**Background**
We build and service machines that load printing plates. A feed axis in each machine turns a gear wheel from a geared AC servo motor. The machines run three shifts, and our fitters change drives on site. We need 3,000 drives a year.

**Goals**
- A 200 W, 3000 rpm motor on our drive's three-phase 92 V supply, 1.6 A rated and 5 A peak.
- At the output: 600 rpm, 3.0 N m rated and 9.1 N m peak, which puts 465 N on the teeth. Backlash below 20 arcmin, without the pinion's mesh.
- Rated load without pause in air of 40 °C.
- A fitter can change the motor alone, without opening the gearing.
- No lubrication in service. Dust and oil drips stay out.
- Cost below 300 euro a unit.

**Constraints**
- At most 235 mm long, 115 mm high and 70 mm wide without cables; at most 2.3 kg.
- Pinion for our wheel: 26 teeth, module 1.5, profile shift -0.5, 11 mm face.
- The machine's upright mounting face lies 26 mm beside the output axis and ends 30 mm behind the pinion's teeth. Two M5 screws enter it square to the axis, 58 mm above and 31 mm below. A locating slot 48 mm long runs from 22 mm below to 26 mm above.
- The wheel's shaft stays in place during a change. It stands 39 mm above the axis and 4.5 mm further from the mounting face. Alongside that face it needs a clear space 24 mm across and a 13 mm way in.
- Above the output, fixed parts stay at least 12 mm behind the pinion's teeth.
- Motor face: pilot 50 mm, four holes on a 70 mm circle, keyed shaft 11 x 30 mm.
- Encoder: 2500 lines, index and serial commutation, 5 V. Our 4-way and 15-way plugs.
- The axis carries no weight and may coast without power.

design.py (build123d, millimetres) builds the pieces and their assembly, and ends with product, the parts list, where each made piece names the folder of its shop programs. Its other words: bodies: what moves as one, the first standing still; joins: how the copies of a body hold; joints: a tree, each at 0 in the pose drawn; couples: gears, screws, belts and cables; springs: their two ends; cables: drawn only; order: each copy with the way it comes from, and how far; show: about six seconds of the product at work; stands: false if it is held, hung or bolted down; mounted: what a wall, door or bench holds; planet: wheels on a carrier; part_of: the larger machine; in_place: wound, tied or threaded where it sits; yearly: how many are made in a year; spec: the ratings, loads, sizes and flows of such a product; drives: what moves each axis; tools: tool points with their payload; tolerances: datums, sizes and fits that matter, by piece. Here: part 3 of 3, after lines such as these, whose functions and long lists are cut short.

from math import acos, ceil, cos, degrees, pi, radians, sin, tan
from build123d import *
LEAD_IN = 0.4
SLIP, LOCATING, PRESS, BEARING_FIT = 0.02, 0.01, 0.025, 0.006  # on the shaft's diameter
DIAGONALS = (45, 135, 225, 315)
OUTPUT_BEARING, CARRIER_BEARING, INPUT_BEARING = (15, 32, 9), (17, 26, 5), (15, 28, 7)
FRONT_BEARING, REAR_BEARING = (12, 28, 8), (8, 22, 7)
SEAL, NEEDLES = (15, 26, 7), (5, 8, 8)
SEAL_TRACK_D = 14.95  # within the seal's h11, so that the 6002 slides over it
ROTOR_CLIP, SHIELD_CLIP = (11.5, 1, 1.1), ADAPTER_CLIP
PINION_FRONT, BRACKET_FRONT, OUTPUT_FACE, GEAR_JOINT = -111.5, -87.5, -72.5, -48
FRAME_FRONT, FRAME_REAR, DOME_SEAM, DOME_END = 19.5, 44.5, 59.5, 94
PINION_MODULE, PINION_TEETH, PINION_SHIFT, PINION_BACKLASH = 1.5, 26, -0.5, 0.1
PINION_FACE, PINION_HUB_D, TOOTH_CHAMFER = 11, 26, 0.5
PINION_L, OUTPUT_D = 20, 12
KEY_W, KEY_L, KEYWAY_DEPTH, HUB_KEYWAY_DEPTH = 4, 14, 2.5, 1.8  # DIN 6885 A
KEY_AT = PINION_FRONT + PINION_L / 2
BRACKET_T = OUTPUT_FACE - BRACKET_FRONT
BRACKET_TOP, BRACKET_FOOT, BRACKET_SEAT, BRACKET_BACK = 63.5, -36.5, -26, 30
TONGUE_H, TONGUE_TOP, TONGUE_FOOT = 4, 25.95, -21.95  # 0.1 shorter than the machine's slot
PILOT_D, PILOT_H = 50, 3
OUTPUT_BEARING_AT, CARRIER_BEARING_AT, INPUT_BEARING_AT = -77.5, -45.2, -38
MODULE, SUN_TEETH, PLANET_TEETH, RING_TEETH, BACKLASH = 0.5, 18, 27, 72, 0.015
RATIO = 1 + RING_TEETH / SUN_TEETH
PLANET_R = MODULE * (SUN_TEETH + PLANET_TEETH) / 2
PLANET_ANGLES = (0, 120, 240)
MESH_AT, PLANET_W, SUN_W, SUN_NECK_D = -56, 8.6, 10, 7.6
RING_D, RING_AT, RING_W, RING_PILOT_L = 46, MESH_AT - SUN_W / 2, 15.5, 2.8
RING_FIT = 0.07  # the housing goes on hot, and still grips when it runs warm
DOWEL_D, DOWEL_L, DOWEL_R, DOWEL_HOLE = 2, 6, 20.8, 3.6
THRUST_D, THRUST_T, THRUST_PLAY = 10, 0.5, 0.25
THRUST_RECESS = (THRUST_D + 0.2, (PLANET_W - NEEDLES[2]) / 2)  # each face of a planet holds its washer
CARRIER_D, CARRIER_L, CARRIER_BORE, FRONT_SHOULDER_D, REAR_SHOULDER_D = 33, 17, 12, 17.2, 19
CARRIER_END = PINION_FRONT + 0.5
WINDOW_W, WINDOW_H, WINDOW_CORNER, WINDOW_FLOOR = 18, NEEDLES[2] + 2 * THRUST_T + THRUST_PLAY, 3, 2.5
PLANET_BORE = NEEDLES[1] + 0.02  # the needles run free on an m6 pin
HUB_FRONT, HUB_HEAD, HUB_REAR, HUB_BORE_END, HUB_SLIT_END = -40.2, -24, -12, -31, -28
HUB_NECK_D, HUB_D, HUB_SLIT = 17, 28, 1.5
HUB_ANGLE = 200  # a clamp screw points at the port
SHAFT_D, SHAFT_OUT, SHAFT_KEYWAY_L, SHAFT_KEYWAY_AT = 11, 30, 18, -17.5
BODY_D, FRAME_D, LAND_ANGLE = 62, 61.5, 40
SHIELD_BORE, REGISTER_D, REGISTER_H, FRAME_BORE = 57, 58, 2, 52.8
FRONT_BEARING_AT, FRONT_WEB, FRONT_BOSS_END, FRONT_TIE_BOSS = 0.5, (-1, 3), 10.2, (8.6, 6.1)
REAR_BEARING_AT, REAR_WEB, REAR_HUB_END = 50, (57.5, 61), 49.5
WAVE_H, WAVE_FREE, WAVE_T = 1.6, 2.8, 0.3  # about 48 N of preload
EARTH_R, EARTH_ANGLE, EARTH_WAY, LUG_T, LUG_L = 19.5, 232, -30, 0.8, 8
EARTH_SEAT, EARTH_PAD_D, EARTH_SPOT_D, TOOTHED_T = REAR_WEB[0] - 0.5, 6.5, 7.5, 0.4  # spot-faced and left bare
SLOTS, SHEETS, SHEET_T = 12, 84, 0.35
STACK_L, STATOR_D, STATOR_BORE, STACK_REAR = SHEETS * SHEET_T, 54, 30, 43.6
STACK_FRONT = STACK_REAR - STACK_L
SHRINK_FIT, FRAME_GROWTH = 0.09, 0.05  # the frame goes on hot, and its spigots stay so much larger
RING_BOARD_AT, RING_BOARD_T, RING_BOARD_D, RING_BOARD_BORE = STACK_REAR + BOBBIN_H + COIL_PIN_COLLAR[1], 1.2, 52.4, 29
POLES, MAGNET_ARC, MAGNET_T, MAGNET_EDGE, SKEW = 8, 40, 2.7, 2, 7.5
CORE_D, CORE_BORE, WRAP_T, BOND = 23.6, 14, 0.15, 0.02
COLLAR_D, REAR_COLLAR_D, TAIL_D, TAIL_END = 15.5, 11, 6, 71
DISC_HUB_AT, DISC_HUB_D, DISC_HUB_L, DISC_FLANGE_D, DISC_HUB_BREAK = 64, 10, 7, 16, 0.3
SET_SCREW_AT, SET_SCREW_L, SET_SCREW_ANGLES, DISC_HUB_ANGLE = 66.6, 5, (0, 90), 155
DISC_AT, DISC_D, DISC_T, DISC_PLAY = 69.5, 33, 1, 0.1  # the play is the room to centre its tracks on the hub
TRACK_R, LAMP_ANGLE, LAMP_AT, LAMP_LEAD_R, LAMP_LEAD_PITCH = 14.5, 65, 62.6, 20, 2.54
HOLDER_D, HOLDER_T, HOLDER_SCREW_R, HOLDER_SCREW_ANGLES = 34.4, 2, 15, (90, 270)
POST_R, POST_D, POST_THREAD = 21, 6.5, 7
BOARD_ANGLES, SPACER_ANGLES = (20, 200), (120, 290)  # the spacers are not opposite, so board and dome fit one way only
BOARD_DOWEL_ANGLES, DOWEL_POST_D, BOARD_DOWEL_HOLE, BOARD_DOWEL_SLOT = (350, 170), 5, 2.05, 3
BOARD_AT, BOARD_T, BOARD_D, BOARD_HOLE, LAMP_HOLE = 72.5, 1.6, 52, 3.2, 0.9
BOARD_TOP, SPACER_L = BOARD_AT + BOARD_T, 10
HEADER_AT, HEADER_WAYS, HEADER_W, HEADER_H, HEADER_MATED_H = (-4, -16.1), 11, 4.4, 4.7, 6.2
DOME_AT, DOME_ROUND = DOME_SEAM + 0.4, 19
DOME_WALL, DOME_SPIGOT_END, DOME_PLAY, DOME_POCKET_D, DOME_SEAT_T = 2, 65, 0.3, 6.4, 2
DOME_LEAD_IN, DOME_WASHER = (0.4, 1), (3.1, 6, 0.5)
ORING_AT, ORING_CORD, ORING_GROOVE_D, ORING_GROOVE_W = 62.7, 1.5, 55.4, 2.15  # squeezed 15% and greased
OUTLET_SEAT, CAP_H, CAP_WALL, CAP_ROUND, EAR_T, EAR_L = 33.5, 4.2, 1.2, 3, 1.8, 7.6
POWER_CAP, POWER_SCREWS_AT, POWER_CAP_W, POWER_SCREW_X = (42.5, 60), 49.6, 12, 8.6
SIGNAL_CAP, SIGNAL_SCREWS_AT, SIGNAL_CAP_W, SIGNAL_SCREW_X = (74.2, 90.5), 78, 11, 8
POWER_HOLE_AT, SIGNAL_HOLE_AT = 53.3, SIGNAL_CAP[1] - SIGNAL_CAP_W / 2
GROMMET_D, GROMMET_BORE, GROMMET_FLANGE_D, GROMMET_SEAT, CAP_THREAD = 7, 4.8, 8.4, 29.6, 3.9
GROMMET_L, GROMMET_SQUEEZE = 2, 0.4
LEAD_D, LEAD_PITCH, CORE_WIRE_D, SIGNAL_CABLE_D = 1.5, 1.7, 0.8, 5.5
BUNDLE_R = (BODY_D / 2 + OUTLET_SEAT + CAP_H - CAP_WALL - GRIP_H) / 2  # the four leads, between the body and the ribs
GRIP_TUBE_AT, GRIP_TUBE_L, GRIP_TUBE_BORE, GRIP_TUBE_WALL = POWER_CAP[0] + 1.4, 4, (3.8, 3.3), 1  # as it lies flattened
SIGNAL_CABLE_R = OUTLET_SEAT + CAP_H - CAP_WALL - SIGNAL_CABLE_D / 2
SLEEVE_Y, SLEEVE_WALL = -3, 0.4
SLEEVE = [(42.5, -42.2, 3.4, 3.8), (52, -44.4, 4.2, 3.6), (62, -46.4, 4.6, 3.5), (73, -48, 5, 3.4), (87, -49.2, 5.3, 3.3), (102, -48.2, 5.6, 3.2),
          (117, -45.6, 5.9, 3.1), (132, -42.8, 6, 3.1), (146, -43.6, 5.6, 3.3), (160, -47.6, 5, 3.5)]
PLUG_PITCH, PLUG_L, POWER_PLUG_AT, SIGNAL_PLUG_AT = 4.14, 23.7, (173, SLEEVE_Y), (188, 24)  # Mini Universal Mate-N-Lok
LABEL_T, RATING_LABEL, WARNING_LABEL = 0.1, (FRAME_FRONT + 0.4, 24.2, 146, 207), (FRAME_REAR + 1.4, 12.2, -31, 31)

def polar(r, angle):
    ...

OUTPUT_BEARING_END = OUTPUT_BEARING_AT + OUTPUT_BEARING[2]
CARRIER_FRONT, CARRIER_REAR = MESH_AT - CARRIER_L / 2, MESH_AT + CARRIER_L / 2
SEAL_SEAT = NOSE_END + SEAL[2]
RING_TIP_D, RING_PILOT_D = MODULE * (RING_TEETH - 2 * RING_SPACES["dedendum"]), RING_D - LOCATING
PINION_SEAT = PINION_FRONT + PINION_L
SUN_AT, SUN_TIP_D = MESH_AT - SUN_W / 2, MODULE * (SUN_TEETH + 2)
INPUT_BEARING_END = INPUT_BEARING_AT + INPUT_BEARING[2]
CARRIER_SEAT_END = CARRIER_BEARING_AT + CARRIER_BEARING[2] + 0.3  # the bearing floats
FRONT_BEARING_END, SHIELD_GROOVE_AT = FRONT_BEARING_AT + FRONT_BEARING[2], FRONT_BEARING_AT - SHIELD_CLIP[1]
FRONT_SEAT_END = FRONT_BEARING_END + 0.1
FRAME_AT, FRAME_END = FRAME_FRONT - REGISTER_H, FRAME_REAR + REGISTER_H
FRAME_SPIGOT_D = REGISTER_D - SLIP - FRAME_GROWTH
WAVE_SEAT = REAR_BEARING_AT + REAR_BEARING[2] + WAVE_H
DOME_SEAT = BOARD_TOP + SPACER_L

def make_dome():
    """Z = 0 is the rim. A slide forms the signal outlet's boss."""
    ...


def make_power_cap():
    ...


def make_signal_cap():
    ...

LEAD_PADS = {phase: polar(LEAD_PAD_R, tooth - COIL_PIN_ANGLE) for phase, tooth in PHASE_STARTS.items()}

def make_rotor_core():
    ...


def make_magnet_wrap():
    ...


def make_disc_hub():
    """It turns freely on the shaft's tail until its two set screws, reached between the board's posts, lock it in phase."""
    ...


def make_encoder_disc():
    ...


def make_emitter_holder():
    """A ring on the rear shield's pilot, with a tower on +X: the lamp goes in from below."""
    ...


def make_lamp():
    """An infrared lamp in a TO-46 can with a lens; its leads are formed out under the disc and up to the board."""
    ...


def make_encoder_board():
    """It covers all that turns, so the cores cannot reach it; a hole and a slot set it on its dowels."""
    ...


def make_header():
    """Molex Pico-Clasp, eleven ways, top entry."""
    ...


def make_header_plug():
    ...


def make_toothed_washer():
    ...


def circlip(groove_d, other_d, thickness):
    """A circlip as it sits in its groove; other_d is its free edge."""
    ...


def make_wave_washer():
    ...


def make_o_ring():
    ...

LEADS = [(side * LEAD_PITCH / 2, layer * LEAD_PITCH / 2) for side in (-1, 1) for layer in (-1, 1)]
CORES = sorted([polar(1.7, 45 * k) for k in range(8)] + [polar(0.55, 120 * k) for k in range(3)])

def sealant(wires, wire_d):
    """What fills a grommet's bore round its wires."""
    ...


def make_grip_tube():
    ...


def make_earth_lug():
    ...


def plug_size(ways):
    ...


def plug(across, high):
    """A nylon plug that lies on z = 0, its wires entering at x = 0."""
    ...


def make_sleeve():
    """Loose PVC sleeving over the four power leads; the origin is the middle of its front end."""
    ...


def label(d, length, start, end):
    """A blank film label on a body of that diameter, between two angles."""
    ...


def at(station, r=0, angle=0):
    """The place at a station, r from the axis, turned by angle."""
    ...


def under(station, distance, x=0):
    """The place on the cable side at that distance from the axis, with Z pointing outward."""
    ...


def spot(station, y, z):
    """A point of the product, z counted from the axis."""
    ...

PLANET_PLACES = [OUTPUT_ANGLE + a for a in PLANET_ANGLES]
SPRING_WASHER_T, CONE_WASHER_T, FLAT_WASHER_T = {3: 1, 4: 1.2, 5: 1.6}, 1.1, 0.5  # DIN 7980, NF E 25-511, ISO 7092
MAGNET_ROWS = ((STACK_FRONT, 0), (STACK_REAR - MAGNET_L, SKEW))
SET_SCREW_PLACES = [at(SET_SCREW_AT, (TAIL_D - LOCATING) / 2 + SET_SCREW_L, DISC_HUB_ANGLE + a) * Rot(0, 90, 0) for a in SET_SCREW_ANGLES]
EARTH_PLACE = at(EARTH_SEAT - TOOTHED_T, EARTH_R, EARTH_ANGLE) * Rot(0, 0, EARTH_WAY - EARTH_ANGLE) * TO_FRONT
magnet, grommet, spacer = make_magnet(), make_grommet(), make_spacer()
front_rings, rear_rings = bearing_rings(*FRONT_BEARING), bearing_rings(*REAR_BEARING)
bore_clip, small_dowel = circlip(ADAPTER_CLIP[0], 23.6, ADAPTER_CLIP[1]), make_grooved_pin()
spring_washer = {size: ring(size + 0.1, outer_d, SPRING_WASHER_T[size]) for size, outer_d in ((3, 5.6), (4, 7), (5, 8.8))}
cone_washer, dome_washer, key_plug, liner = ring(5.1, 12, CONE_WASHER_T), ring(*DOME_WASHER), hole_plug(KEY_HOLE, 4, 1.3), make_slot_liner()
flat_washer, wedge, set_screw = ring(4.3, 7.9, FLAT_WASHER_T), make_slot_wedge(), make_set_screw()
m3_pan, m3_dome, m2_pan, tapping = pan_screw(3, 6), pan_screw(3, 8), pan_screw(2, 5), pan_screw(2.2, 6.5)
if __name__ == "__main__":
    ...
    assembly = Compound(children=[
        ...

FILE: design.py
        at(STACK_FRONT) * make_rotor_core(),  # Rotor core-1
        *[at(station, 0, k * 360 / POLES + skew) * magnet for station, skew in MAGNET_ROWS for k in range(POLES)],  # Rotor magnet
        at(STACK_FRONT) * make_magnet_wrap(),  # Magnet wrap-1
        at(FRONT_BEARING_AT) * front_rings[0],  # Front bearing inner ring-1
        at(FRONT_BEARING_AT) * front_rings[1],  # Front bearing outer ring-1
        at(SHIELD_GROOVE_AT) * bore_clip,  # Shield circlip-1
        at(FRONT_BEARING_AT - ROTOR_CLIP[1]) * circlip(ROTOR_CLIP[0], 15.1, ROTOR_CLIP[1]),  # Rotor circlip-1
        at(REAR_BEARING_AT) * rear_rings[0],  # Rear bearing inner ring-1
        at(REAR_BEARING_AT) * rear_rings[1],  # Rear bearing outer ring-1
        at(WAVE_SEAT - WAVE_H) * make_wave_washer(),  # Wave washer-1
        EARTH_PLACE * Pos(0, 0, -TOOTHED_T) * make_toothed_washer(),  # Earth toothed washer-1
        EARTH_PLACE * make_earth_lug(),  # Earth lug-1
        EARTH_PLACE * Pos(0, 0, LUG_T) * spring_washer[3],  # Earth spring washer-1
        EARTH_PLACE * Pos(0, 0, LUG_T + SPRING_WASHER_T[3]) * m3_pan,  # Earth screw-1
        at(DISC_HUB_AT, 0, DISC_HUB_ANGLE) * make_disc_hub(),  # Disc hub-1
        at(DISC_AT) * make_encoder_disc(),  # Encoder disc-1
        *[place * set_screw for place in SET_SCREW_PLACES],  # Hub set screw with thread lock
        at(REAR_WEB[1], 0, LAMP_ANGLE) * make_emitter_holder(),  # Emitter holder-1
        *[at(REAR_WEB[1] + HOLDER_T, HOLDER_SCREW_R, LAMP_ANGLE + a) * m2_pan for a in HOLDER_SCREW_ANGLES],  # Holder screw with thread lock
        at(LAMP_AT, TRACK_R, LAMP_ANGLE) * make_lamp(),  # Encoder lamp-1
        *[at(BOARD_AT - DOWEL_L / 2, POST_R, a) * small_dowel for a in BOARD_DOWEL_ANGLES],  # Board dowel
        at(BOARD_AT) * make_encoder_board(),  # Encoder board-1
        *[at(BOARD_TOP, POST_R, a) * m3_pan for a in BOARD_ANGLES],  # Board screw with thread lock
        *[at(BOARD_TOP, POST_R, a) * spacer for a in SPACER_ANGLES],  # Spacer with thread lock
        at(BOARD_TOP) * Pos(*HEADER_AT) * make_header(),  # Board header-1
        at(BOARD_TOP + 1) * Pos(*HEADER_AT) * make_header_plug(),  # Header plug-1
        at(ORING_AT) * make_o_ring(),  # Dome O-ring-1
        at(DOME_AT) * make_dome(),  # Dome-1
        *[at(DOME_SEAT + DOME_SEAT_T, POST_R, a) * dome_washer for a in SPACER_ANGLES],  # Dome sealing washer
        *[at(DOME_SEAT + DOME_SEAT_T + DOME_WASHER[2], POST_R, a) * m3_dome for a in SPACER_ANGLES],  # Dome screw with nylon patch
        *[under(station, GROMMET_SEAT) * grommet for station in (POWER_HOLE_AT, SIGNAL_HOLE_AT)],  # Grommet
        under(POWER_HOLE_AT, GROMMET_SEAT) * sealant(LEADS, LEAD_D),  # Power lead sealant-1
        under(SIGNAL_HOLE_AT, GROMMET_SEAT) * sealant(CORES, CORE_WIRE_D),  # Signal core sealant-1
        Pos(*spot(GRIP_TUBE_AT, 0, -BUNDLE_R)) * make_grip_tube(),  # Lead grip tube-1
        under(POWER_SCREWS_AT, OUTLET_SEAT) * make_power_cap(),  # Power cap-1
        *[under(POWER_SCREWS_AT, OUTLET_SEAT + EAR_T, side * POWER_SCREW_X) * m2_pan for side in (-1, 1)],  # Power cap screw with thread lock
        under(SIGNAL_SCREWS_AT, OUTLET_SEAT) * make_signal_cap(),  # Signal cap-1
        *[under(SIGNAL_SCREWS_AT, OUTLET_SEAT + EAR_T, side * SIGNAL_SCREW_X) * tapping for side in (-1, 1)],  # Signal cap screw
        Pos(*spot(SLEEVE[0][0], SLEEVE_Y, SLEEVE[0][1])) * make_sleeve(),  # Sleeve-1
        Pos(*POWER_PLUG_AT) * plug(2, 2),  # Power plug-1
        Pos(*SIGNAL_PLUG_AT) * plug(5, 3),  # Signal plug-1
        at(RATING_LABEL[0]) * label(BODY_D, *RATING_LABEL[1:]),  # Rating label-1
        at(WARNING_LABEL[0]) * label(BODY_D, *WARNING_LABEL[1:]),  # Warning label-1
    ])


def copies(name, count):
    return [f"{name}-{k}" for k in range(1, count + 1)]


def rings(bearing):
    return [f"{bearing} bearing inner ring-1", f"{bearing} bearing outer ring-1"]


def put(names, way, travel):
    return {"put": [names] if isinstance(names, str) else names, "from": way, "travel": travel}


def through(*points):
    return [["frame", *point] for point in points]


FRONT, REAR, UP, DOWN = [-1, 0, 0], [1, 0, 0], [0, 0, 1], [0, 0, -1]
outward = lambda angle: [0, *polar(1, angle)]
LAMINATIONS, BOBBINS, LINERS = copies("Stator lamination", SHEETS), copies("Bobbin half", 2), copies("Slot liner", SLOTS)
OVERHANG = ceil((FRAME_AT + LEAD_IN - STACK_FRONT) / SHEET_T)  # sheets that stand in front of the frame's seat
COILS, WEDGES, PINS = copies("Stator coil", SLOTS), copies("Slot wedge", SLOTS), copies("Coil pin", 2 * SLOTS)
SET_SCREWS = copies("Hub set screw with thread lock", 2)
JOURNALS = {"Output": "Carrier-1", "Carrier": "Carrier-1", "Input": "Sun gear-1", "Front": "Motor shaft-1", "Rear": "Motor shaft-1"}
MAGNETS, PLANETS = copies("Rotor magnet", 2 * POLES), range(1, len(PLANET_ANGLES) + 1)


def power_lead(start, way, side, layer, finish):
    """A lead from inside the motor through the grommet and the cap, round into the sleeve, and on to the plug."""
    y, step = side * LEAD_PITCH / 2, layer * LEAD_PITCH / 2
    in_sleeve = [(spot(x, SLEEVE_Y + y, z - step), [after[0] - before[0], 0, after[1] - before[1]])
                 for before, (x, z, *_), after in zip(SLEEVE[:1] + SLEEVE, SLEEVE, SLEEVE[1:] + SLEEVE[-1:])]
    way_out = [(spot(POWER_HOLE_AT - step, y, GROMMET_L - GROMMET_SEAT), DOWN), (spot(POWER_HOLE_AT - step, y, -GROMMET_SEAT), DOWN),
               (spot(GRIP_TUBE_AT + GRIP_TUBE_L, y, step - BUNDLE_R), FRONT), (spot(POWER_CAP[0] + 0.5, y, step - BUNDLE_R), FRONT),
               (spot(POWER_CAP[0] - 3.2 - step, y + SLEEVE_Y / 2, -OUTLET_SEAT - 4.6), [0, -0.3, -1])]
    socket = [POWER_PLUG_AT[0], POWER_PLUG_AT[1] + side * PLUG_PITCH / 2, plug_size(2) / 2 - layer * PLUG_PITCH / 2]
    return {"d": LEAD_D, "finish": finish, "through": through((start, way), *way_out, *in_sleeve, (socket, REAR))}


def phase_lead(phase, side, layer, finish):
    y, z = LEAD_PADS[phase]
    return power_lead(spot(RING_BOARD_AT + RING_BOARD_T + LEAD_D / 2, y, z), [0.25, -y / 10, -1], side, layer, finish)


JACKET_END, LOOP_R = SIGNAL_SCREWS_AT + 1.5, 12
CORE_COLOURS = ["red", "pink", "green", "blue", "yellow", "orange", "light blue", "purple", "white", "black", "grey"]


def signal_core(way, u, v, colour):
    """A core from the board's plug through the grommet into the jacket. A loop round the axis lets the dome be lifted to reach the plug."""
    return {"d": CORE_WIRE_D, "finish": f"{colour} plastic", "through": through(
        (spot(BOARD_TOP + HEADER_MATED_H, HEADER_AT[0] + way - HEADER_WAYS // 2, HEADER_AT[1]), REAR),
        *[(spot(SIGNAL_HOLE_AT + v, *polar(LOOP_R + u, a)), outward(a - 90)) for a in (180, 90, 0)],
        (spot(SIGNAL_HOLE_AT + v, u, -POST_R), DOWN), (spot(SIGNAL_HOLE_AT + v, u, GROMMET_L - GROMMET_SEAT), DOWN),
        (spot(SIGNAL_HOLE_AT + v, u, -GROMMET_SEAT), DOWN), (spot(JACKET_END, u, -SIGNAL_CABLE_R - v), FRONT))}


LUG_END = [a + b for a, b in zip(polar(EARTH_R, EARTH_ANGLE), polar(LUG_L, EARTH_WAY))]
SIGNAL_CABLE = through((spot(JACKET_END, 0, -SIGNAL_CABLE_R), FRONT), (spot(SIGNAL_CAP[0], 0, -SIGNAL_CABLE_R), FRONT),
                       (spot(65.5, 3, -41), [-0.1, 0.6, -1]), (spot(74, 10, -49), [1, 0.3, -0.3]),
                       (spot(100, 10, -50), [1, 0, 0.1]), (spot(126, 8, -43.5), [1, 0, 0.55]),
                       (spot(152, 12, -35), [1, 0.3, 0]), (spot(174, 22, -46), [1, 0.2, -0.4]),
                       ([*SIGNAL_PLUG_AT, plug_size(3) / 2], REAR))


def made(folder, material, finish):
    return {"folder": folder, "material": material, "finish": finish}


def bought(name, material, finish, grams, **more):
    return {"bought": name, "material": material, "finish": finish, "grams": grams, **more}


def bearing(name, number):
    return {f"{name} bearing {part} ring": {"bought": f"BEARING {number}"} for part in ("inner", "outer")}


def drawing(origin, datums, rounds=(), faces=(), more=()):
    """The tolerances of a piece whose origin lies at that station. Datums are (diameter, station) on the seating face and the register; rounds
    (diameter, station, band) with a position zone if they must run true to the register; faces (diameter, station), each held to PLACE."""
    on = lambda d, station: [0, d / 2, station - origin]
    return {"general": "ISO 2768-mK", "datums": [on(*datum) for datum in datums], "features": [
        *[{"at": on(d, station), "size": size, **({"position": zone[0]} if zone else {})} for d, station, size, *zone in rounds],
        *[{"at": on(*face), "place": PLACE} for face in faces], *more]}


def journal(bearing_size, station):
    """A bearing's seat on its shaft, k5."""
    return bearing_size[0] + BEARING_FIT, station, [-0.005, 0.003 if bearing_size[0] > 10 else 0.001], TRUE


def keyway_flank(r, z):
    """DIN 6885 keyways are held to 0.03 across."""
    return {"at": [r, KEY_W / 2, z], "place": 0.015}


TRUE, PLACE, REGISTER = 0.02, 0.05, "js6"  # js6 on the size as drawn lies within h7 of the register's round size
TOLERANCES = {
    "Pinion": drawing(PINION_FRONT, [(PINION_HUB_D - 4, PINION_SEAT), (OUTPUT_D, KEY_AT)], [(OUTPUT_D, KEY_AT, "H6")],
                      more=[keyway_flank(OUTPUT_D / 2 + 1, PINION_L / 2)]),
    "Bracket": drawing(BRACKET_FRONT, [(PILOT_D + 2, OUTPUT_FACE), (PILOT_D, OUTPUT_FACE - 2)], [(PILOT_D, OUTPUT_FACE - 2, "H7")],
                       more=[{"at": [BRACKET_SEAT - TONGUE_H / 2, y, BRACKET_T / 2], "place": TRUE} for y in (TONGUE_TOP, TONGUE_FOOT)]),
    "Gear housing": drawing(
        OUTPUT_FACE, [(RING_D + 3, GEAR_JOINT), (0, MESH_AT)],
        [(RING_D, MESH_AT, "H7"), (OUTPUT_BEARING[1], OUTPUT_BEARING_AT + 2, "H7", 0.025), (SEAL[1], SEAL_SEAT - 2, "H8", 0.1),
         (PILOT_D - SLIP, OUTPUT_FACE - 1, REGISTER, 0.05)], [(OUTPUT_BEARING[1] - 2, OUTPUT_BEARING_AT)]),
    "Ring gear": drawing(RING_AT, [(RING_D - 4, RING_AT), (RING_D + RING_FIT, MESH_AT)],
                         [(RING_D + RING_FIT, MESH_AT, "js6"), (RING_PILOT_D, RING_AT + RING_W - 1.5, "js5", TRUE / 2)], [(RING_D - 4, RING_AT + RING_W)]),
    "Adapter": drawing(
        GEAR_JOINT, [(RING_D + 3, GEAR_JOINT), (RING_D, GEAR_JOINT + 1.5)],
        [(RING_D, GEAR_JOINT + 1.5, "H6"), (CARRIER_BEARING[1], CARRIER_BEARING_AT + 2, "H7", TRUE),
         (INPUT_BEARING[1], INPUT_BEARING_AT + 2, "H7", TRUE), (PILOT_D, -2, "H7", TRUE)],
        [(RING_D - 4, CARRIER_BEARING_AT), (CARRIER_BEARING[1] - 1, CARRIER_SEAT_END), (INPUT_BEARING[1] - 2, INPUT_BEARING_AT)]),
    "Carrier": drawing(
        CARRIER_END, [(FRONT_SHOULDER_D - 1, OUTPUT_BEARING_END), (OUTPUT_BEARING[0] + BEARING_FIT, OUTPUT_BEARING_AT + 2)],
        [journal(OUTPUT_BEARING, OUTPUT_BEARING_AT + 2), journal(CARRIER_BEARING, CARRIER_BEARING_AT + 2),
         (OUTPUT_D - LOCATING, KEY_AT, "js5", TRUE), (SEAL_TRACK_D, SEAL_SEAT - 2, "h8", TRUE)], [(REAR_SHOULDER_D - 1, CARRIER_BEARING_AT)],
        [*[{"at": [*polar(PLANET_R, a), CARRIER_REAR - 2 - CARRIER_END], "size": "H6", "position": TRUE} for a in PLANET_ANGLES],
         *[{"at": [PLANET_R + 3.5, 0, MESH_AT + side * WINDOW_H / 2 - CARRIER_END], "place": PLACE} for side in (-1, 1)],  # the cheeks of all windows
         keyway_flank(OUTPUT_D / 2 - 1.5, KEY_AT - CARRIER_END)]),
    "Planet gear": drawing(0, [(THRUST_D - 0.5, THRUST_RECESS[1]), (PLANET_BORE, 2)], [(PLANET_BORE, 2, "H6")], [(THRUST_D - 0.5, PLANET_W - THRUST_RECESS[1])]),
    "Sun gear": drawing(SUN_AT, [(HUB_NECK_D - 1, INPUT_BEARING_END), (INPUT_BEARING[0] + BEARING_FIT, INPUT_BEARING_AT + 2)],
                        [journal(INPUT_BEARING, INPUT_BEARING_AT + 2), (SHAFT_D, HUB_HEAD, "H7", TRUE)]),

    "Front shield": drawing(
        0, [(PILOT_D + 4, 0), (PILOT_D - SLIP, -1)],
        [(PILOT_D - SLIP, -1, REGISTER), (FRONT_BEARING[1], FRONT_BEARING_AT + 2, "H7", TRUE), (REGISTER_D, FRAME_FRONT - 1, "H7", TRUE)],
        [(SHIELD_CLIP[0] - 0.7, SHIELD_GROOVE_AT), (FRONT_BEARING[1] - 2, FRONT_SEAT_END), (REGISTER_D + 2, FRAME_FRONT)]),
    "Frame": drawing(
        FRAME_AT, [(REGISTER_D + 2, FRAME_FRONT), (FRAME_SPIGOT_D, FRAME_FRONT - 1)],
        [(FRAME_SPIGOT_D, FRAME_FRONT - 1, REGISTER), (FRAME_SPIGOT_D, FRAME_REAR + 1, REGISTER, TRUE), (STATOR_D, STACK_REAR - 2, "JS6", TRUE)],
        [(REGISTER_D + 2, FRAME_REAR), (STATOR_D - 0.6, STACK_REAR)]),
    # The blanking die is made to size and wears larger; the smallest sheets stay tight in the hot frame
    "Stator lamination": drawing(0, [(STATOR_D - 3, 0), (STATOR_D + SHRINK_FIT, SHEET_T / 2)], [(STATOR_D + SHRINK_FIT, SHEET_T / 2, [-0.015, 0.065])]),
    "Rear shield": drawing(
        FRAME_REAR, [(REGISTER_D + 2, FRAME_REAR), (REGISTER_D, FRAME_REAR + 1)],
        [(REGISTER_D, FRAME_REAR + 1, "H7"), (REAR_BEARING[1], REAR_BEARING_AT + 2, "H7", TRUE), (ORING_GROOVE_D, ORING_AT, "h9")],
        [(REAR_BEARING[1] - 2, WAVE_SEAT)],
        [*[{"at": [*polar(POST_R, a), BOARD_AT - 1 - FRAME_REAR], "size": "H7", "position": 0.05} for a in BOARD_DOWEL_ANGLES],
         {"at": [*polar(POST_R + 2.2, BOARD_ANGLES[0]), BOARD_AT - FRAME_REAR], "place": PLACE}]),
    "Motor shaft": drawing(
        -SHAFT_OUT, [(COLLAR_D - 2, FRONT_BEARING_END), (FRONT_BEARING[0] + BEARING_FIT, FRONT_BEARING_AT + 2)],
        [journal(FRONT_BEARING, FRONT_BEARING_AT + 2), journal(REAR_BEARING, REAR_BEARING_AT + 2), (SHAFT_D - LOCATING, HUB_REAR, "js5", TRUE),
         (CORE_BORE + PRESS, STACK_FRONT + 2, "js5", TRUE), (TAIL_D - LOCATING, SET_SCREW_AT, "js5", TRUE / 2)],
        [(REAR_COLLAR_D - 1, REAR_BEARING_AT), (TAIL_D + 0.6, DISC_HUB_AT)]),
    "Rotor core": drawing(0, [(CORE_D - 4, 0), (CORE_BORE, 2)], [(CORE_BORE, 2, "H6"), (CORE_D, 2, "h8", TRUE)]),
    "Disc hub": drawing(DISC_HUB_AT, [(DISC_HUB_D, DISC_HUB_AT), (TAIL_D, DISC_AT)],
                        [(TAIL_D, DISC_AT, "H6"), (DISC_HUB_D, DISC_AT + 0.5, "h7", TRUE)], [(DISC_FLANGE_D - 2, DISC_AT)]),
}

CREAM = "#d9d8c6 paint"
product = {
    "name": "Geared AC servo motor, 200 W",
    "yearly": 3000,
    "part_of": "plate loading machine",
    "pieces": {
        "Pinion": made("pinion", "steel C45", "blackened steel"),
        "Bracket": made("bracket", "mild steel S235", "blackened steel"),
        "Gear housing": made("gear_housing", "aluminium A380", "aluminium"),
        "Adapter": made("adapter", "aluminium A380", "aluminium"),
        "Ring gear": made("ring_gear", "alloy steel 42CrMo4", "steel"),
        "Carrier": made("carrier", "alloy steel 42CrMo4", "steel"),
        "Planet gear": made("planet_gear", "case-hardening steel 16MnCr5", "steel"),
        "Sun gear": made("sun_gear", "case-hardening steel 16MnCr5", "steel"),
        "Front shield": made("front_shield", "aluminium A380", CREAM),
        "Frame": made("frame", "aluminium 6063-T6", CREAM),
        "Rear shield": made("rear_shield", "aluminium A380", CREAM),
        "Stator lamination": made("stator_lamination", "electrical steel M270-35A", "steel"),
        "Bobbin half": made("bobbin_half", "PBT-GF30 V0", "white plastic"),
        "Connection board": made("connection_board", "FR4", "green plastic"),
        "Motor shaft": made("motor_shaft", "steel C45", "steel"),
        "Rotor core": made("rotor_core", "free-cutting steel 11SMnPb30", "steel"),
        "Disc hub": made("disc_hub", "aluminium 6061-T6", "aluminium"),
        "Emitter holder": made("emitter_holder", "PBT-GF30", "black plastic"),
        "Encoder board": made("encoder_board", "FR4", "green plastic"),
        "Dome": made("dome", "PBT-GF30 V0", "#d9d8c6 plastic"),
        "Power cap": made("power_cap", "PBT-GF30 V0", "#8e9198 plastic"),
        "Signal cap": made("signal_cap", "PBT-GF30 V0", "#8e9198 plastic"),
        # All five have rubber seals and C3 clearance, the motor's two with seals and grease for 150 C; balls, cages and seals are left out
        **bearing("Output", 6002), **bearing("Carrier", 6803), **bearing("Input", 6902), **bearing("Front", 6001), **bearing("Rear", 608),
        "Needle cage": bought("needle roller cage K5x8x8", "bearing steel 100Cr6", "steel", 1),
        "Planet pin": bought("hardened dowel pin ISO 8734 5m6 x 16", "bearing steel 100Cr6", "steel", 2.5),
        "Thrust washer": bought("hardened shim washer DIN 988 5x10x0.5", "spring steel", "steel", 0.2),
        "Shaft seal": bought("shaft seal 15x26x7 NBR", "rubber NBR", "black rubber", 3),
        "Shaft circlip": bought("circlip DIN 471 15x1", "spring steel", "blackened steel", 0.7, flexible=True),
        "Housing circlip": bought("circlip DIN 472 32x1.2", "spring steel", "blackened steel", 2.2, flexible=True),
        "Adapter circlip": bought("circlip DIN 472 28x1.2", "spring steel", "blackened steel", 1.8, flexible=True),
        "Shield circlip": bought("circlip DIN 472 28x1.2", "spring steel", "blackened steel", 1.8, flexible=True),
        "Rotor circlip": bought("circlip DIN 471 12x1", "spring steel", "blackened steel", 0.5, flexible=True),
        "Ring dowel": bought("half-length grooved pin DIN 1474 2x6", "free-cutting steel 11SMnPb30", "steel", 0.15),
        "Board dowel": bought("half-length grooved pin DIN 1474 2x6", "free-cutting steel 11SMnPb30", "steel", 0.15),
        "Key": bought("parallel key DIN 6885 A 4x4x14", "steel C45", "steel", 1.6),
        "End washer": bought("hardened shaft end washer 5.3x16x3", "steel C45", "blackened steel", 4.2),
        "End screw with thread lock": {"bought": "ISO7380 M5x12", "finish": "blackened steel"},
        "Upper bracket screw with thread lock": {"bought": "ISO4762 M5x20", "finish": "blackened steel"},
        "Lower bracket screw": {"bought": "ISO4762 M5x25", "finish": "blackened steel"},
        "Bracket spring washer": bought("spring washer DIN 7980 M5", "spring steel", "zinc steel", 0.5),
        "Adapter washer": bought("conical lock washer NF E 25-511 M5, 5.1x12x1.1", "spring steel", "blackened steel", 0.8),
        "Adapter screw": {"bought": "ISO4762 M5x20", "finish": "zinc steel"},
        "Clamp screw with thread lock": {"bought": "ISO4762 M4x12", "finish": "blackened steel"},
        "Port plug": bought("flanged centre-pull rubber plug 11 mm", "rubber NBR", "black rubber", 0.5),
        "Key hole plug": bought("rubber hole plug 5 mm", "rubber NBR", "black rubber", 0.1),
        "Motor washer": bought("small washer ISO 7092 M4", "steel DC01", "zinc steel", 0.14),
        "Motor spring washer": bought("spring washer DIN 7980 M4", "spring steel", "zinc steel", 0.2),
        "Motor screw": {"bought": "ISO4762 M4x16", "finish": "zinc steel"},
        "Tie screw with thread lock": {"bought": "ISO4762 M3x55", "finish": "blackened steel"},
        "Slot liner": bought("aramid slot insulation paper 0.18 mm", "aramid paper", "#efe6c8 plastic", 0.17, flexible=True),
        "Slot wedge": bought("folded aramid slot wedge 0.25 mm", "aramid paper", "#efe6c8 plastic", 0.14, flexible=True),
        "Stator coil": bought("enamelled copper winding wire 0.4 mm, class F, 66 turns", "copper", "copper", 6.2),
        "Coil pin": bought("tinned terminal pin with collar and barbs, 1 x 5.4", "brass C260", "tin", 0.04),
        "Rotor magnet": bought("NdFeB arc magnet N45SH", "neodymium", "nickel", 2.5),
        "Magnet wrap": bought("resin-bonded glass banding tape", "glass", "#c9b778 plastic", 0.8),
        "Wave washer": bought(f"wave spring for 608 bearing, 48 N at {WAVE_H}, free height {WAVE_FREE}", "spring steel", "blackened steel", 0.35, flexible=True),
        "Earth toothed washer": bought("toothed washer DIN 6797 A M3", "spring steel", "zinc steel", 0.05),
        "Earth lug": bought("crimp ring terminal 1.25-3", "copper", "tin", 0.4),
        "Earth spring washer": bought("spring washer DIN 7980 M3", "spring steel", "zinc steel", 0.1),
        "Earth screw": {"bought": "ISO7045 M3x6"},
        "Encoder disc": bought("chrome-on-glass encoder disc, 2500 lines with index and commutation tracks", "glass", "clear", 1.9),
        "Encoder lamp": bought("infrared encoder LED with parallel beam, TO-46, 850 nm, 20 mA", "glass", "nickel", 0.35),
        "Hub set screw with thread lock": {"bought": "ISO4026 M3x5", "finish": "blackened steel"},
        "Holder screw with thread lock": {"bought": "ISO7045 M2x5"},
        "Board screw with thread lock": {"bought": "ISO7045 M3x6"},
        "Spacer with thread lock": bought("hexagon spacer M3 x 10, male-female", "brass C360", "nickel", 1.6, threads=[
            {"male": True, "d": 3, "pitch": 0.5, "from": [0, 0, 0], "to": [0, 0, -6]},
            {"male": False, "d": 3, "pitch": 0.5, "from": [0, 0, SPACER_L], "to": [0, 0, 2]}]),
        "Board header": bought("Molex Pico-Clasp header 501331-1107, rated to 105 C", "PA6", "white plastic", 0.3),
        "Header plug": bought("Molex Pico-Clasp plug 501330-1100, keyed", "PBT-GF30", "white plastic", 0.2),
        "Dome O-ring": {"bought": "ORING 55x1.5", "material": "rubber FKM"},
        "Dome sealing washer": bought("polyamide sealing washer 3.1x6x0.5", "PA6", "white plastic", 0.02),
        "Dome screw with nylon patch": {"bought": "ISO7045 M3x8"},
        "Grommet": bought("cable grommet 7 x 4.8", "rubber FKM", "black rubber", 0.1),
        "Power lead sealant": bought("flexible epoxy potting compound, class F", "epoxy", "black rubber", 0.03),
        "Signal core sealant": bought("polyurethane sealant, self-levelling", "polyurethane", "black rubber", 0.03),
        "Lead grip tube": bought("silicone tube 4 x 6", "silicone", "grey rubber", 0.07),
        "Power cap screw with thread lock": {"bought": "ISO7045 M2x5", "finish": "blackened steel"},
        "Signal cap screw": {"bought": "TAPPING 2.2x6.5", "finish": "blackened steel"},
        "Sleeve": bought("PVC cable sleeving 9 x 0.4", "PVC", "black plastic", 1.7, flexible=True),
        "Power plug": bought("4-way keyed plug AMP 172167-1, 600 V 9 A", "PA6", "#e9e2c4 plastic", 3),
        "Signal plug": bought("15-way keyed plug AMP 172171-1", "PA6", "#e9e2c4 plastic", 8),
        "Rating label": bought("self-adhesive film label", "PET", "#e4e8f0 plastic", 0.1),
        "Warning label": bought("self-adhesive film label with hot-surface sign and cooling time", "PET", "aluminium", 0.1),
    },
    "bodies": {
        "frame": ["Gear housing-1"],
        "output": ["Carrier-1", "Pinion-1", "Key-1", "End washer-1", "End screw with thread lock-1", "Shaft circlip-1", rings("Output")[0],
                   rings("Carrier")[0], *copies("Planet pin", 3), *copies("Thrust washer", 6)],
        "rotor": ["Motor shaft-1", "Rotor core-1", *MAGNETS, "Magnet wrap-1", "Disc hub-1", "Encoder disc-1",
                  *SET_SCREWS, "Rotor circlip-1", *copies("Clamp screw with thread lock", 2),
                  "Sun gear-1", "Shaft circlip-2", rings("Input")[0], rings("Front")[0], rings("Rear")[0]],
        # A needle cage turns slower than its planet
        **{f"planet {k}": [f"Planet gear-{k}", f"Needle cage-{k}"] for k in PLANETS},
    },
    "joins": [
        ["Ring gear-1", "Gear housing-1", "press"], ["Ring dowel-1", "Gear housing-1", "press"],
        *[[name, "Rear shield-1", "press"] for name in copies("Board dowel", 2)],
        ["Shaft seal-1", "Gear housing-1", "press"], *[[name, "Adapter-1", "press"] for name in ["Port plug-1", *copies("Key hole plug", 4)]],
        *[[rings(name)[0], shaft, "press"] for name, shaft in JOURNALS.items()],
        *[[f"Planet pin-{k}", "Carrier-1", "press"] for k in PLANETS],
        ["Sun gear-1", "Motor shaft-1", "clamp"], ["Rotor core-1", "Motor shaft-1", "press"],
        *[[name, "Rotor core-1", "glue"] for name in MAGNETS], *[["Magnet wrap-1", name, "glue"] for name in MAGNETS],
        # All sheets are locked to each other by their interlocks; only those that the frame doesn't grip are listed
        *[[LAMINATIONS[k], LAMINATIONS[k + 1], "press"] for k in range(OVERHANG)], *[[name, "Frame-1", "press"] for name in LAMINATIONS[OVERHANG:]],
        # The dipping varnish bonds liners, wedges, bobbin halves and coils wherever they touch; one joint of each is listed
        *[[name, LAMINATIONS[-1], "glue"] for name in LINERS], [BOBBINS[0], LAMINATIONS[0], "glue"], [BOBBINS[1], LAMINATIONS[-1], "glue"],
        *[[name, BOBBINS[1], "glue"] for name in COILS], *[[name, paper, "glue"] for name, paper in zip(WEDGES, LINERS)],
        *[[name, BOBBINS[1], "press"] for name in PINS], *[[name, "Connection board-1", "solder"] for name in PINS],
        *[[name, COILS[k // 2], "solder"] for k, name in enumerate(PINS)],
        ["Encoder disc-1", "Disc hub-1", "glue"], ["Encoder lamp-1", "Emitter holder-1", "glue"], ["Encoder lamp-1", "Encoder board-1", "solder"],
        ["Board header-1", "Encoder board-1", "solder"],
        ["Header plug-1", "Board header-1", "press"],
        ["Grommet-1", "Rear shield-1", "press"], ["Grommet-2", "Dome-1", "press"],
        ["Power lead sealant-1", "Grommet-1", "glue"], ["Signal core sealant-1", "Grommet-2", "glue"],
        ["Rating label-1", "Frame-1", "glue"], ["Warning label-1", "Rear shield-1", "glue"],
    ],
    "joints": [
        {"name": "output", "type": "hinge", "on": "frame", "moves": "output", "at": spot(OUTPUT_BEARING_END, 0, 0), "axis": REAR},
        {"name": "rotor", "type": "hinge", "on": "frame", "moves": "rotor", "at": spot(FRONT_BEARING_END, 0, 0), "axis": REAR},
        *[{"name": f"planet {k}", "type": "hinge", "on": "output", "moves": f"planet {k}", "at": spot(MESH_AT, *polar(PLANET_R, a)), "axis": REAR}
          for k, a in zip(PLANETS, PLANET_PLACES)],
    ],
    "couples": [
        *[{"follows": f"planet {k}", "drive": "output", "ratio": -RING_TEETH / PLANET_TEETH,
           "between": [f"Planet gear-{k}", "Ring gear-1"], "planet": True} for k in PLANETS],
        {"follows": "rotor", "drive": "output", "ratio": RATIO, "between": ["Sun gear-1", "Planet gear-1"], "planet": True},
    ],
    "springs": [{"copy": "Wave washer-1", "from": ["frame", spot(WAVE_SEAT, 0, 0)], "to": ["frame", spot(WAVE_SEAT - WAVE_H, 0, 0)]}],
    "drives": [{"joint": "output", "by": [COILS[0], "Rotor core-1"], "rated": 3.0, "peak": 9.1, "speed": 3600, "brake": False}],
    "tools": [{"on": "Pinion-1", "at": spot(PINION_FRONT + PINION_FACE / 2, 0, PINION_MODULE * PINION_TEETH / 2), "payload_kg": 15}],
    # Power rail: the host's servo drive gives three phases, 92 V, 1.6 A rated, 5 A peak, through the 4-way plug and the red, white and black
    # leads (0.5 mm2, 150 C) to the connection board and the coils. The green lead earths the rear shield.
    # Signal rail: the same drive gives 5 V, 0.25 A through the 15-way plug and the 11-core cable to the encoder board and its lamp;
    # the pairs A, B, Z and RX (commutation) go back to the drive's encoder input.
    # The host's breaker and the drive's overload limit protect the windings.
    # There is no brake or fan; the host's stop button opens the contactor ahead of the drive, which then shorts the windings.
    "cables": [
        power_lead(spot(EARTH_SEAT - TOOTHED_T - 1.6, *LUG_END), outward(EARTH_WAY), -1, 1, "#2f8f6f plastic"),
        phase_lead("U", -1, -1, "red plastic"), phase_lead("V", 1, 1, "white plastic"), phase_lead("W", 1, -1, "black plastic"),
        *[signal_core(way, u, v, colour) for way, ((u, v), colour) in enumerate(zip(CORES, CORE_COLOURS))],
        {"d": SIGNAL_CABLE_D, "finish": "black rubber", "through": SIGNAL_CABLE},
    ],
    # Leads and cores are soldered, crimped and threaded as their boards and grommets go in; they have no steps of their own
    "order": [
        {"group": "stator", "steps": [
            {"put": LAMINATIONS[:1]}, *[put(name, REAR, 5) for name in LAMINATIONS[1:]],
            put(LINERS, REAR, 40), put(BOBBINS[0], FRONT, 10), put(BOBBINS[1], REAR, 10), put(PINS, REAR, 10),
            {"put": COILS, "in_place": "wound"}, put(WEDGES, FRONT, 45), put("Connection board-1", REAR, 10)]},
        {"group": "front end", "steps": [{"put": ["Front shield-1"]}, put(rings("Front"), FRONT, 20), put("Shield circlip-1", FRONT, 10)]},
        {"group": "rotor", "steps": [
            {"put": ["Motor shaft-1"]}, put("Rotor core-1", REAR, 65),  # a comb jig sets the magnets' pitch and skew while their bond cures
            *[put(name, outward(k * 360 / POLES + SKEW * (k >= POLES)), 10) for k, name in enumerate(MAGNETS)],
            {"put": ["Magnet wrap-1"], "in_place": "wound"}, put(rings("Rear"), REAR, 35),
            put("@front end", FRONT, 55), put("Rotor circlip-1", FRONT, 35)]},  # pressed on by the 6001's inner ring
        {"group": "rear end", "steps": [
            {"put": ["Rear shield-1"]}, put(copies("Board dowel", 2), REAR, 10),
            *[put(f"Earth {name}-1", FRONT, 25) for name in ("toothed washer", "lug", "spring washer", "screw")],
            put("Wave washer-1", FRONT, 20)]},  # it sticks in its seat with grease
        # On a mandrel under a microscope the disc's tracks are centred on the hub's bore within 0.01, and the bond is cured
        {"group": "code wheel", "steps": [{"put": ["Disc hub-1"]}, put("Encoder disc-1", REAR, 10)]},
        {"group": "emitter", "steps": [{"put": ["Emitter holder-1"]}, put("Encoder lamp-1", FRONT, 20)]},
        {"group": "encoder board", "steps": [{"put": ["Encoder board-1"]}, put("Board header-1", REAR, 10)]},
        {"group": "motor", "steps": [
            {"put": ["Frame-1"]}, put("@stator", FRONT, 40), put("@rotor", FRONT, 75),  # both spigots get liquid gasket before their shields close
            # The leads go through the bare outlet hole while the shield stands off, and are drawn up as it closes; the grommet slides on after
            put("@rear end", REAR, 40), put(copies("Tie screw with thread lock", 4), FRONT, 65), put("Grommet-1", DOWN, 10),
            put("@emitter", REAR, 25), put(copies("Holder screw with thread lock", 2), REAR, 25),
            put("@code wheel", REAR, 15), put("@encoder board", REAR, 10), put(copies("Board screw with thread lock", 2), REAR, 15),
            put(copies("Spacer with thread lock", 2), REAR, 15), put("Header plug-1", REAR, 10),
            # Phasing: direct current from U to V holds the rotor; the key in a set screw turns the hub until the powered board shows the index
            # at the rising edge of U. Both screws are then tightened, and the phase is checked against the back voltage within 0.5 degrees
            *[put(name, outward(DISC_HUB_ANGLE + a), 30) for name, a in zip(SET_SCREWS, SET_SCREW_ANGLES)],
            put("Dome O-ring-1", REAR, 25), put("Dome-1", REAR, 30), put(copies("Dome sealing washer", 2), REAR, 15),
            put(copies("Dome screw with nylon patch", 2), REAR, 20), put("Grommet-2", DOWN, 10),
            {"put": ["Power lead sealant-1", "Signal core sealant-1"], "in_place": "poured"}, {"put": ["Lead grip tube-1"], "in_place": "threaded"},
            put(["Power cap-1", "Signal cap-1"], DOWN, 10),
            put(copies("Power cap screw with thread lock", 2) + copies("Signal cap screw", 2), DOWN, 12)]},
        {"group": "carrier", "steps": [
            {"put": ["Carrier-1"]},
            *[step for k, a in zip(PLANETS, PLANET_PLACES) for step in (
                {"group": f"planet {k}", "steps": [  # the washers stick in their recesses with grease, and shut the cage in
                    {"put": [f"Planet gear-{k}"]}, put(f"Needle cage-{k}", REAR, 12),
                    put(f"Thrust washer-{2 * k - 1}", FRONT, 5), put(f"Thrust washer-{2 * k}", REAR, 5)]},
                put(f"@planet {k}", outward(a), 20), put(f"Planet pin-{k}", REAR, 25))],
            put(rings("Carrier"), REAR, 10)]},
        {"group": "hub", "steps": [
            {"put": ["Sun gear-1"]},
            *[put(f"Clamp screw with thread lock-{k + 1}", outward(HUB_ANGLE + 90 + 180 * k), 25) for k in range(2)]]},
        {"group": "input", "steps": [
            {"put": ["Adapter-1"]}, put(rings("Input"), REAR, 45), put("Adapter circlip-1", REAR, 40),
            put("@hub", REAR, 70), put("Shaft circlip-2", FRONT, 30)]},
        {"put": ["Gear housing-1"]}, put("Ring dowel-1", REAR, 20), put("Ring gear-1", REAR, 20),
        put(rings("Output"), REAR, 35), put("Housing circlip-1", REAR, 25),  # once the housing has cooled
        put("@carrier", REAR, 70),  # the planets are turned into mesh by hand; only the last 9 mm are pressed
        put("Shaft circlip-1", FRONT, 40), put("Shaft seal-1", FRONT, 35),
        put("@input", REAR, 25),  # after the grease, with liquid gasket on the joint face; the hub is turned until the sun drops in
        *[{"put": [f"Adapter {name}-{k + 1}"], "path": [[lift, 0, 0], [0, *polar(20, a)]]}
          for name, lift in (("washer", 5), ("screw", 21)) for k, a in enumerate(DIAGONALS)],
        put(copies("Key hole plug", 4), REAR, 10), put("@motor", REAR, 40), put(copies("Motor washer", 4), REAR, 15),
        put(copies("Motor spring washer", 4), REAR, 15), put(copies("Motor screw", 4), REAR, 25),
        put("Port plug-1", DOWN, 10),  # after both clamp screws are tightened through the port
        put("Bracket-1", FRONT, 45), put(copies("Bracket spring washer", 2), FRONT, 10),
        put(copies("Upper bracket screw with thread lock", 2) + copies("Lower bracket screw", 2), FRONT, 30),
        put("Key-1", UP, 10), put("Pinion-1", FRONT, 25), put("End washer-1", FRONT, 10), put("End screw with thread lock-1", FRONT, 15),
        {"put": ["Sleeve-1"], "in_place": "threaded"}, put(["Power plug-1", "Signal plug-1"], REAR, 10),
        put("Rating label-1", [0, -1, 0], 10), put("Warning label-1", [0, 1, 0], 10),
    ],
    "show": [{"move": {"output": 360}, "seconds": 2}, {"move": {"output": 450}, "seconds": 0.8},
             {"move": {"output": 540}, "seconds": 0.8}, {"move": {"output": 0}, "seconds": 2.4}],
    "tolerances": TOLERANCES,
    "stands": False,
    "mounted": ["Bracket-1"],
    "spec": {"grams": 2000, "volts": 92, "watts": 200, "rpm": 3000,
             "loads": [{"joint": "output", "newton_metres": 9.1}, {"on": "Pinion-1", "newtons": 465, "way": [0, 1, 0]}]},
}
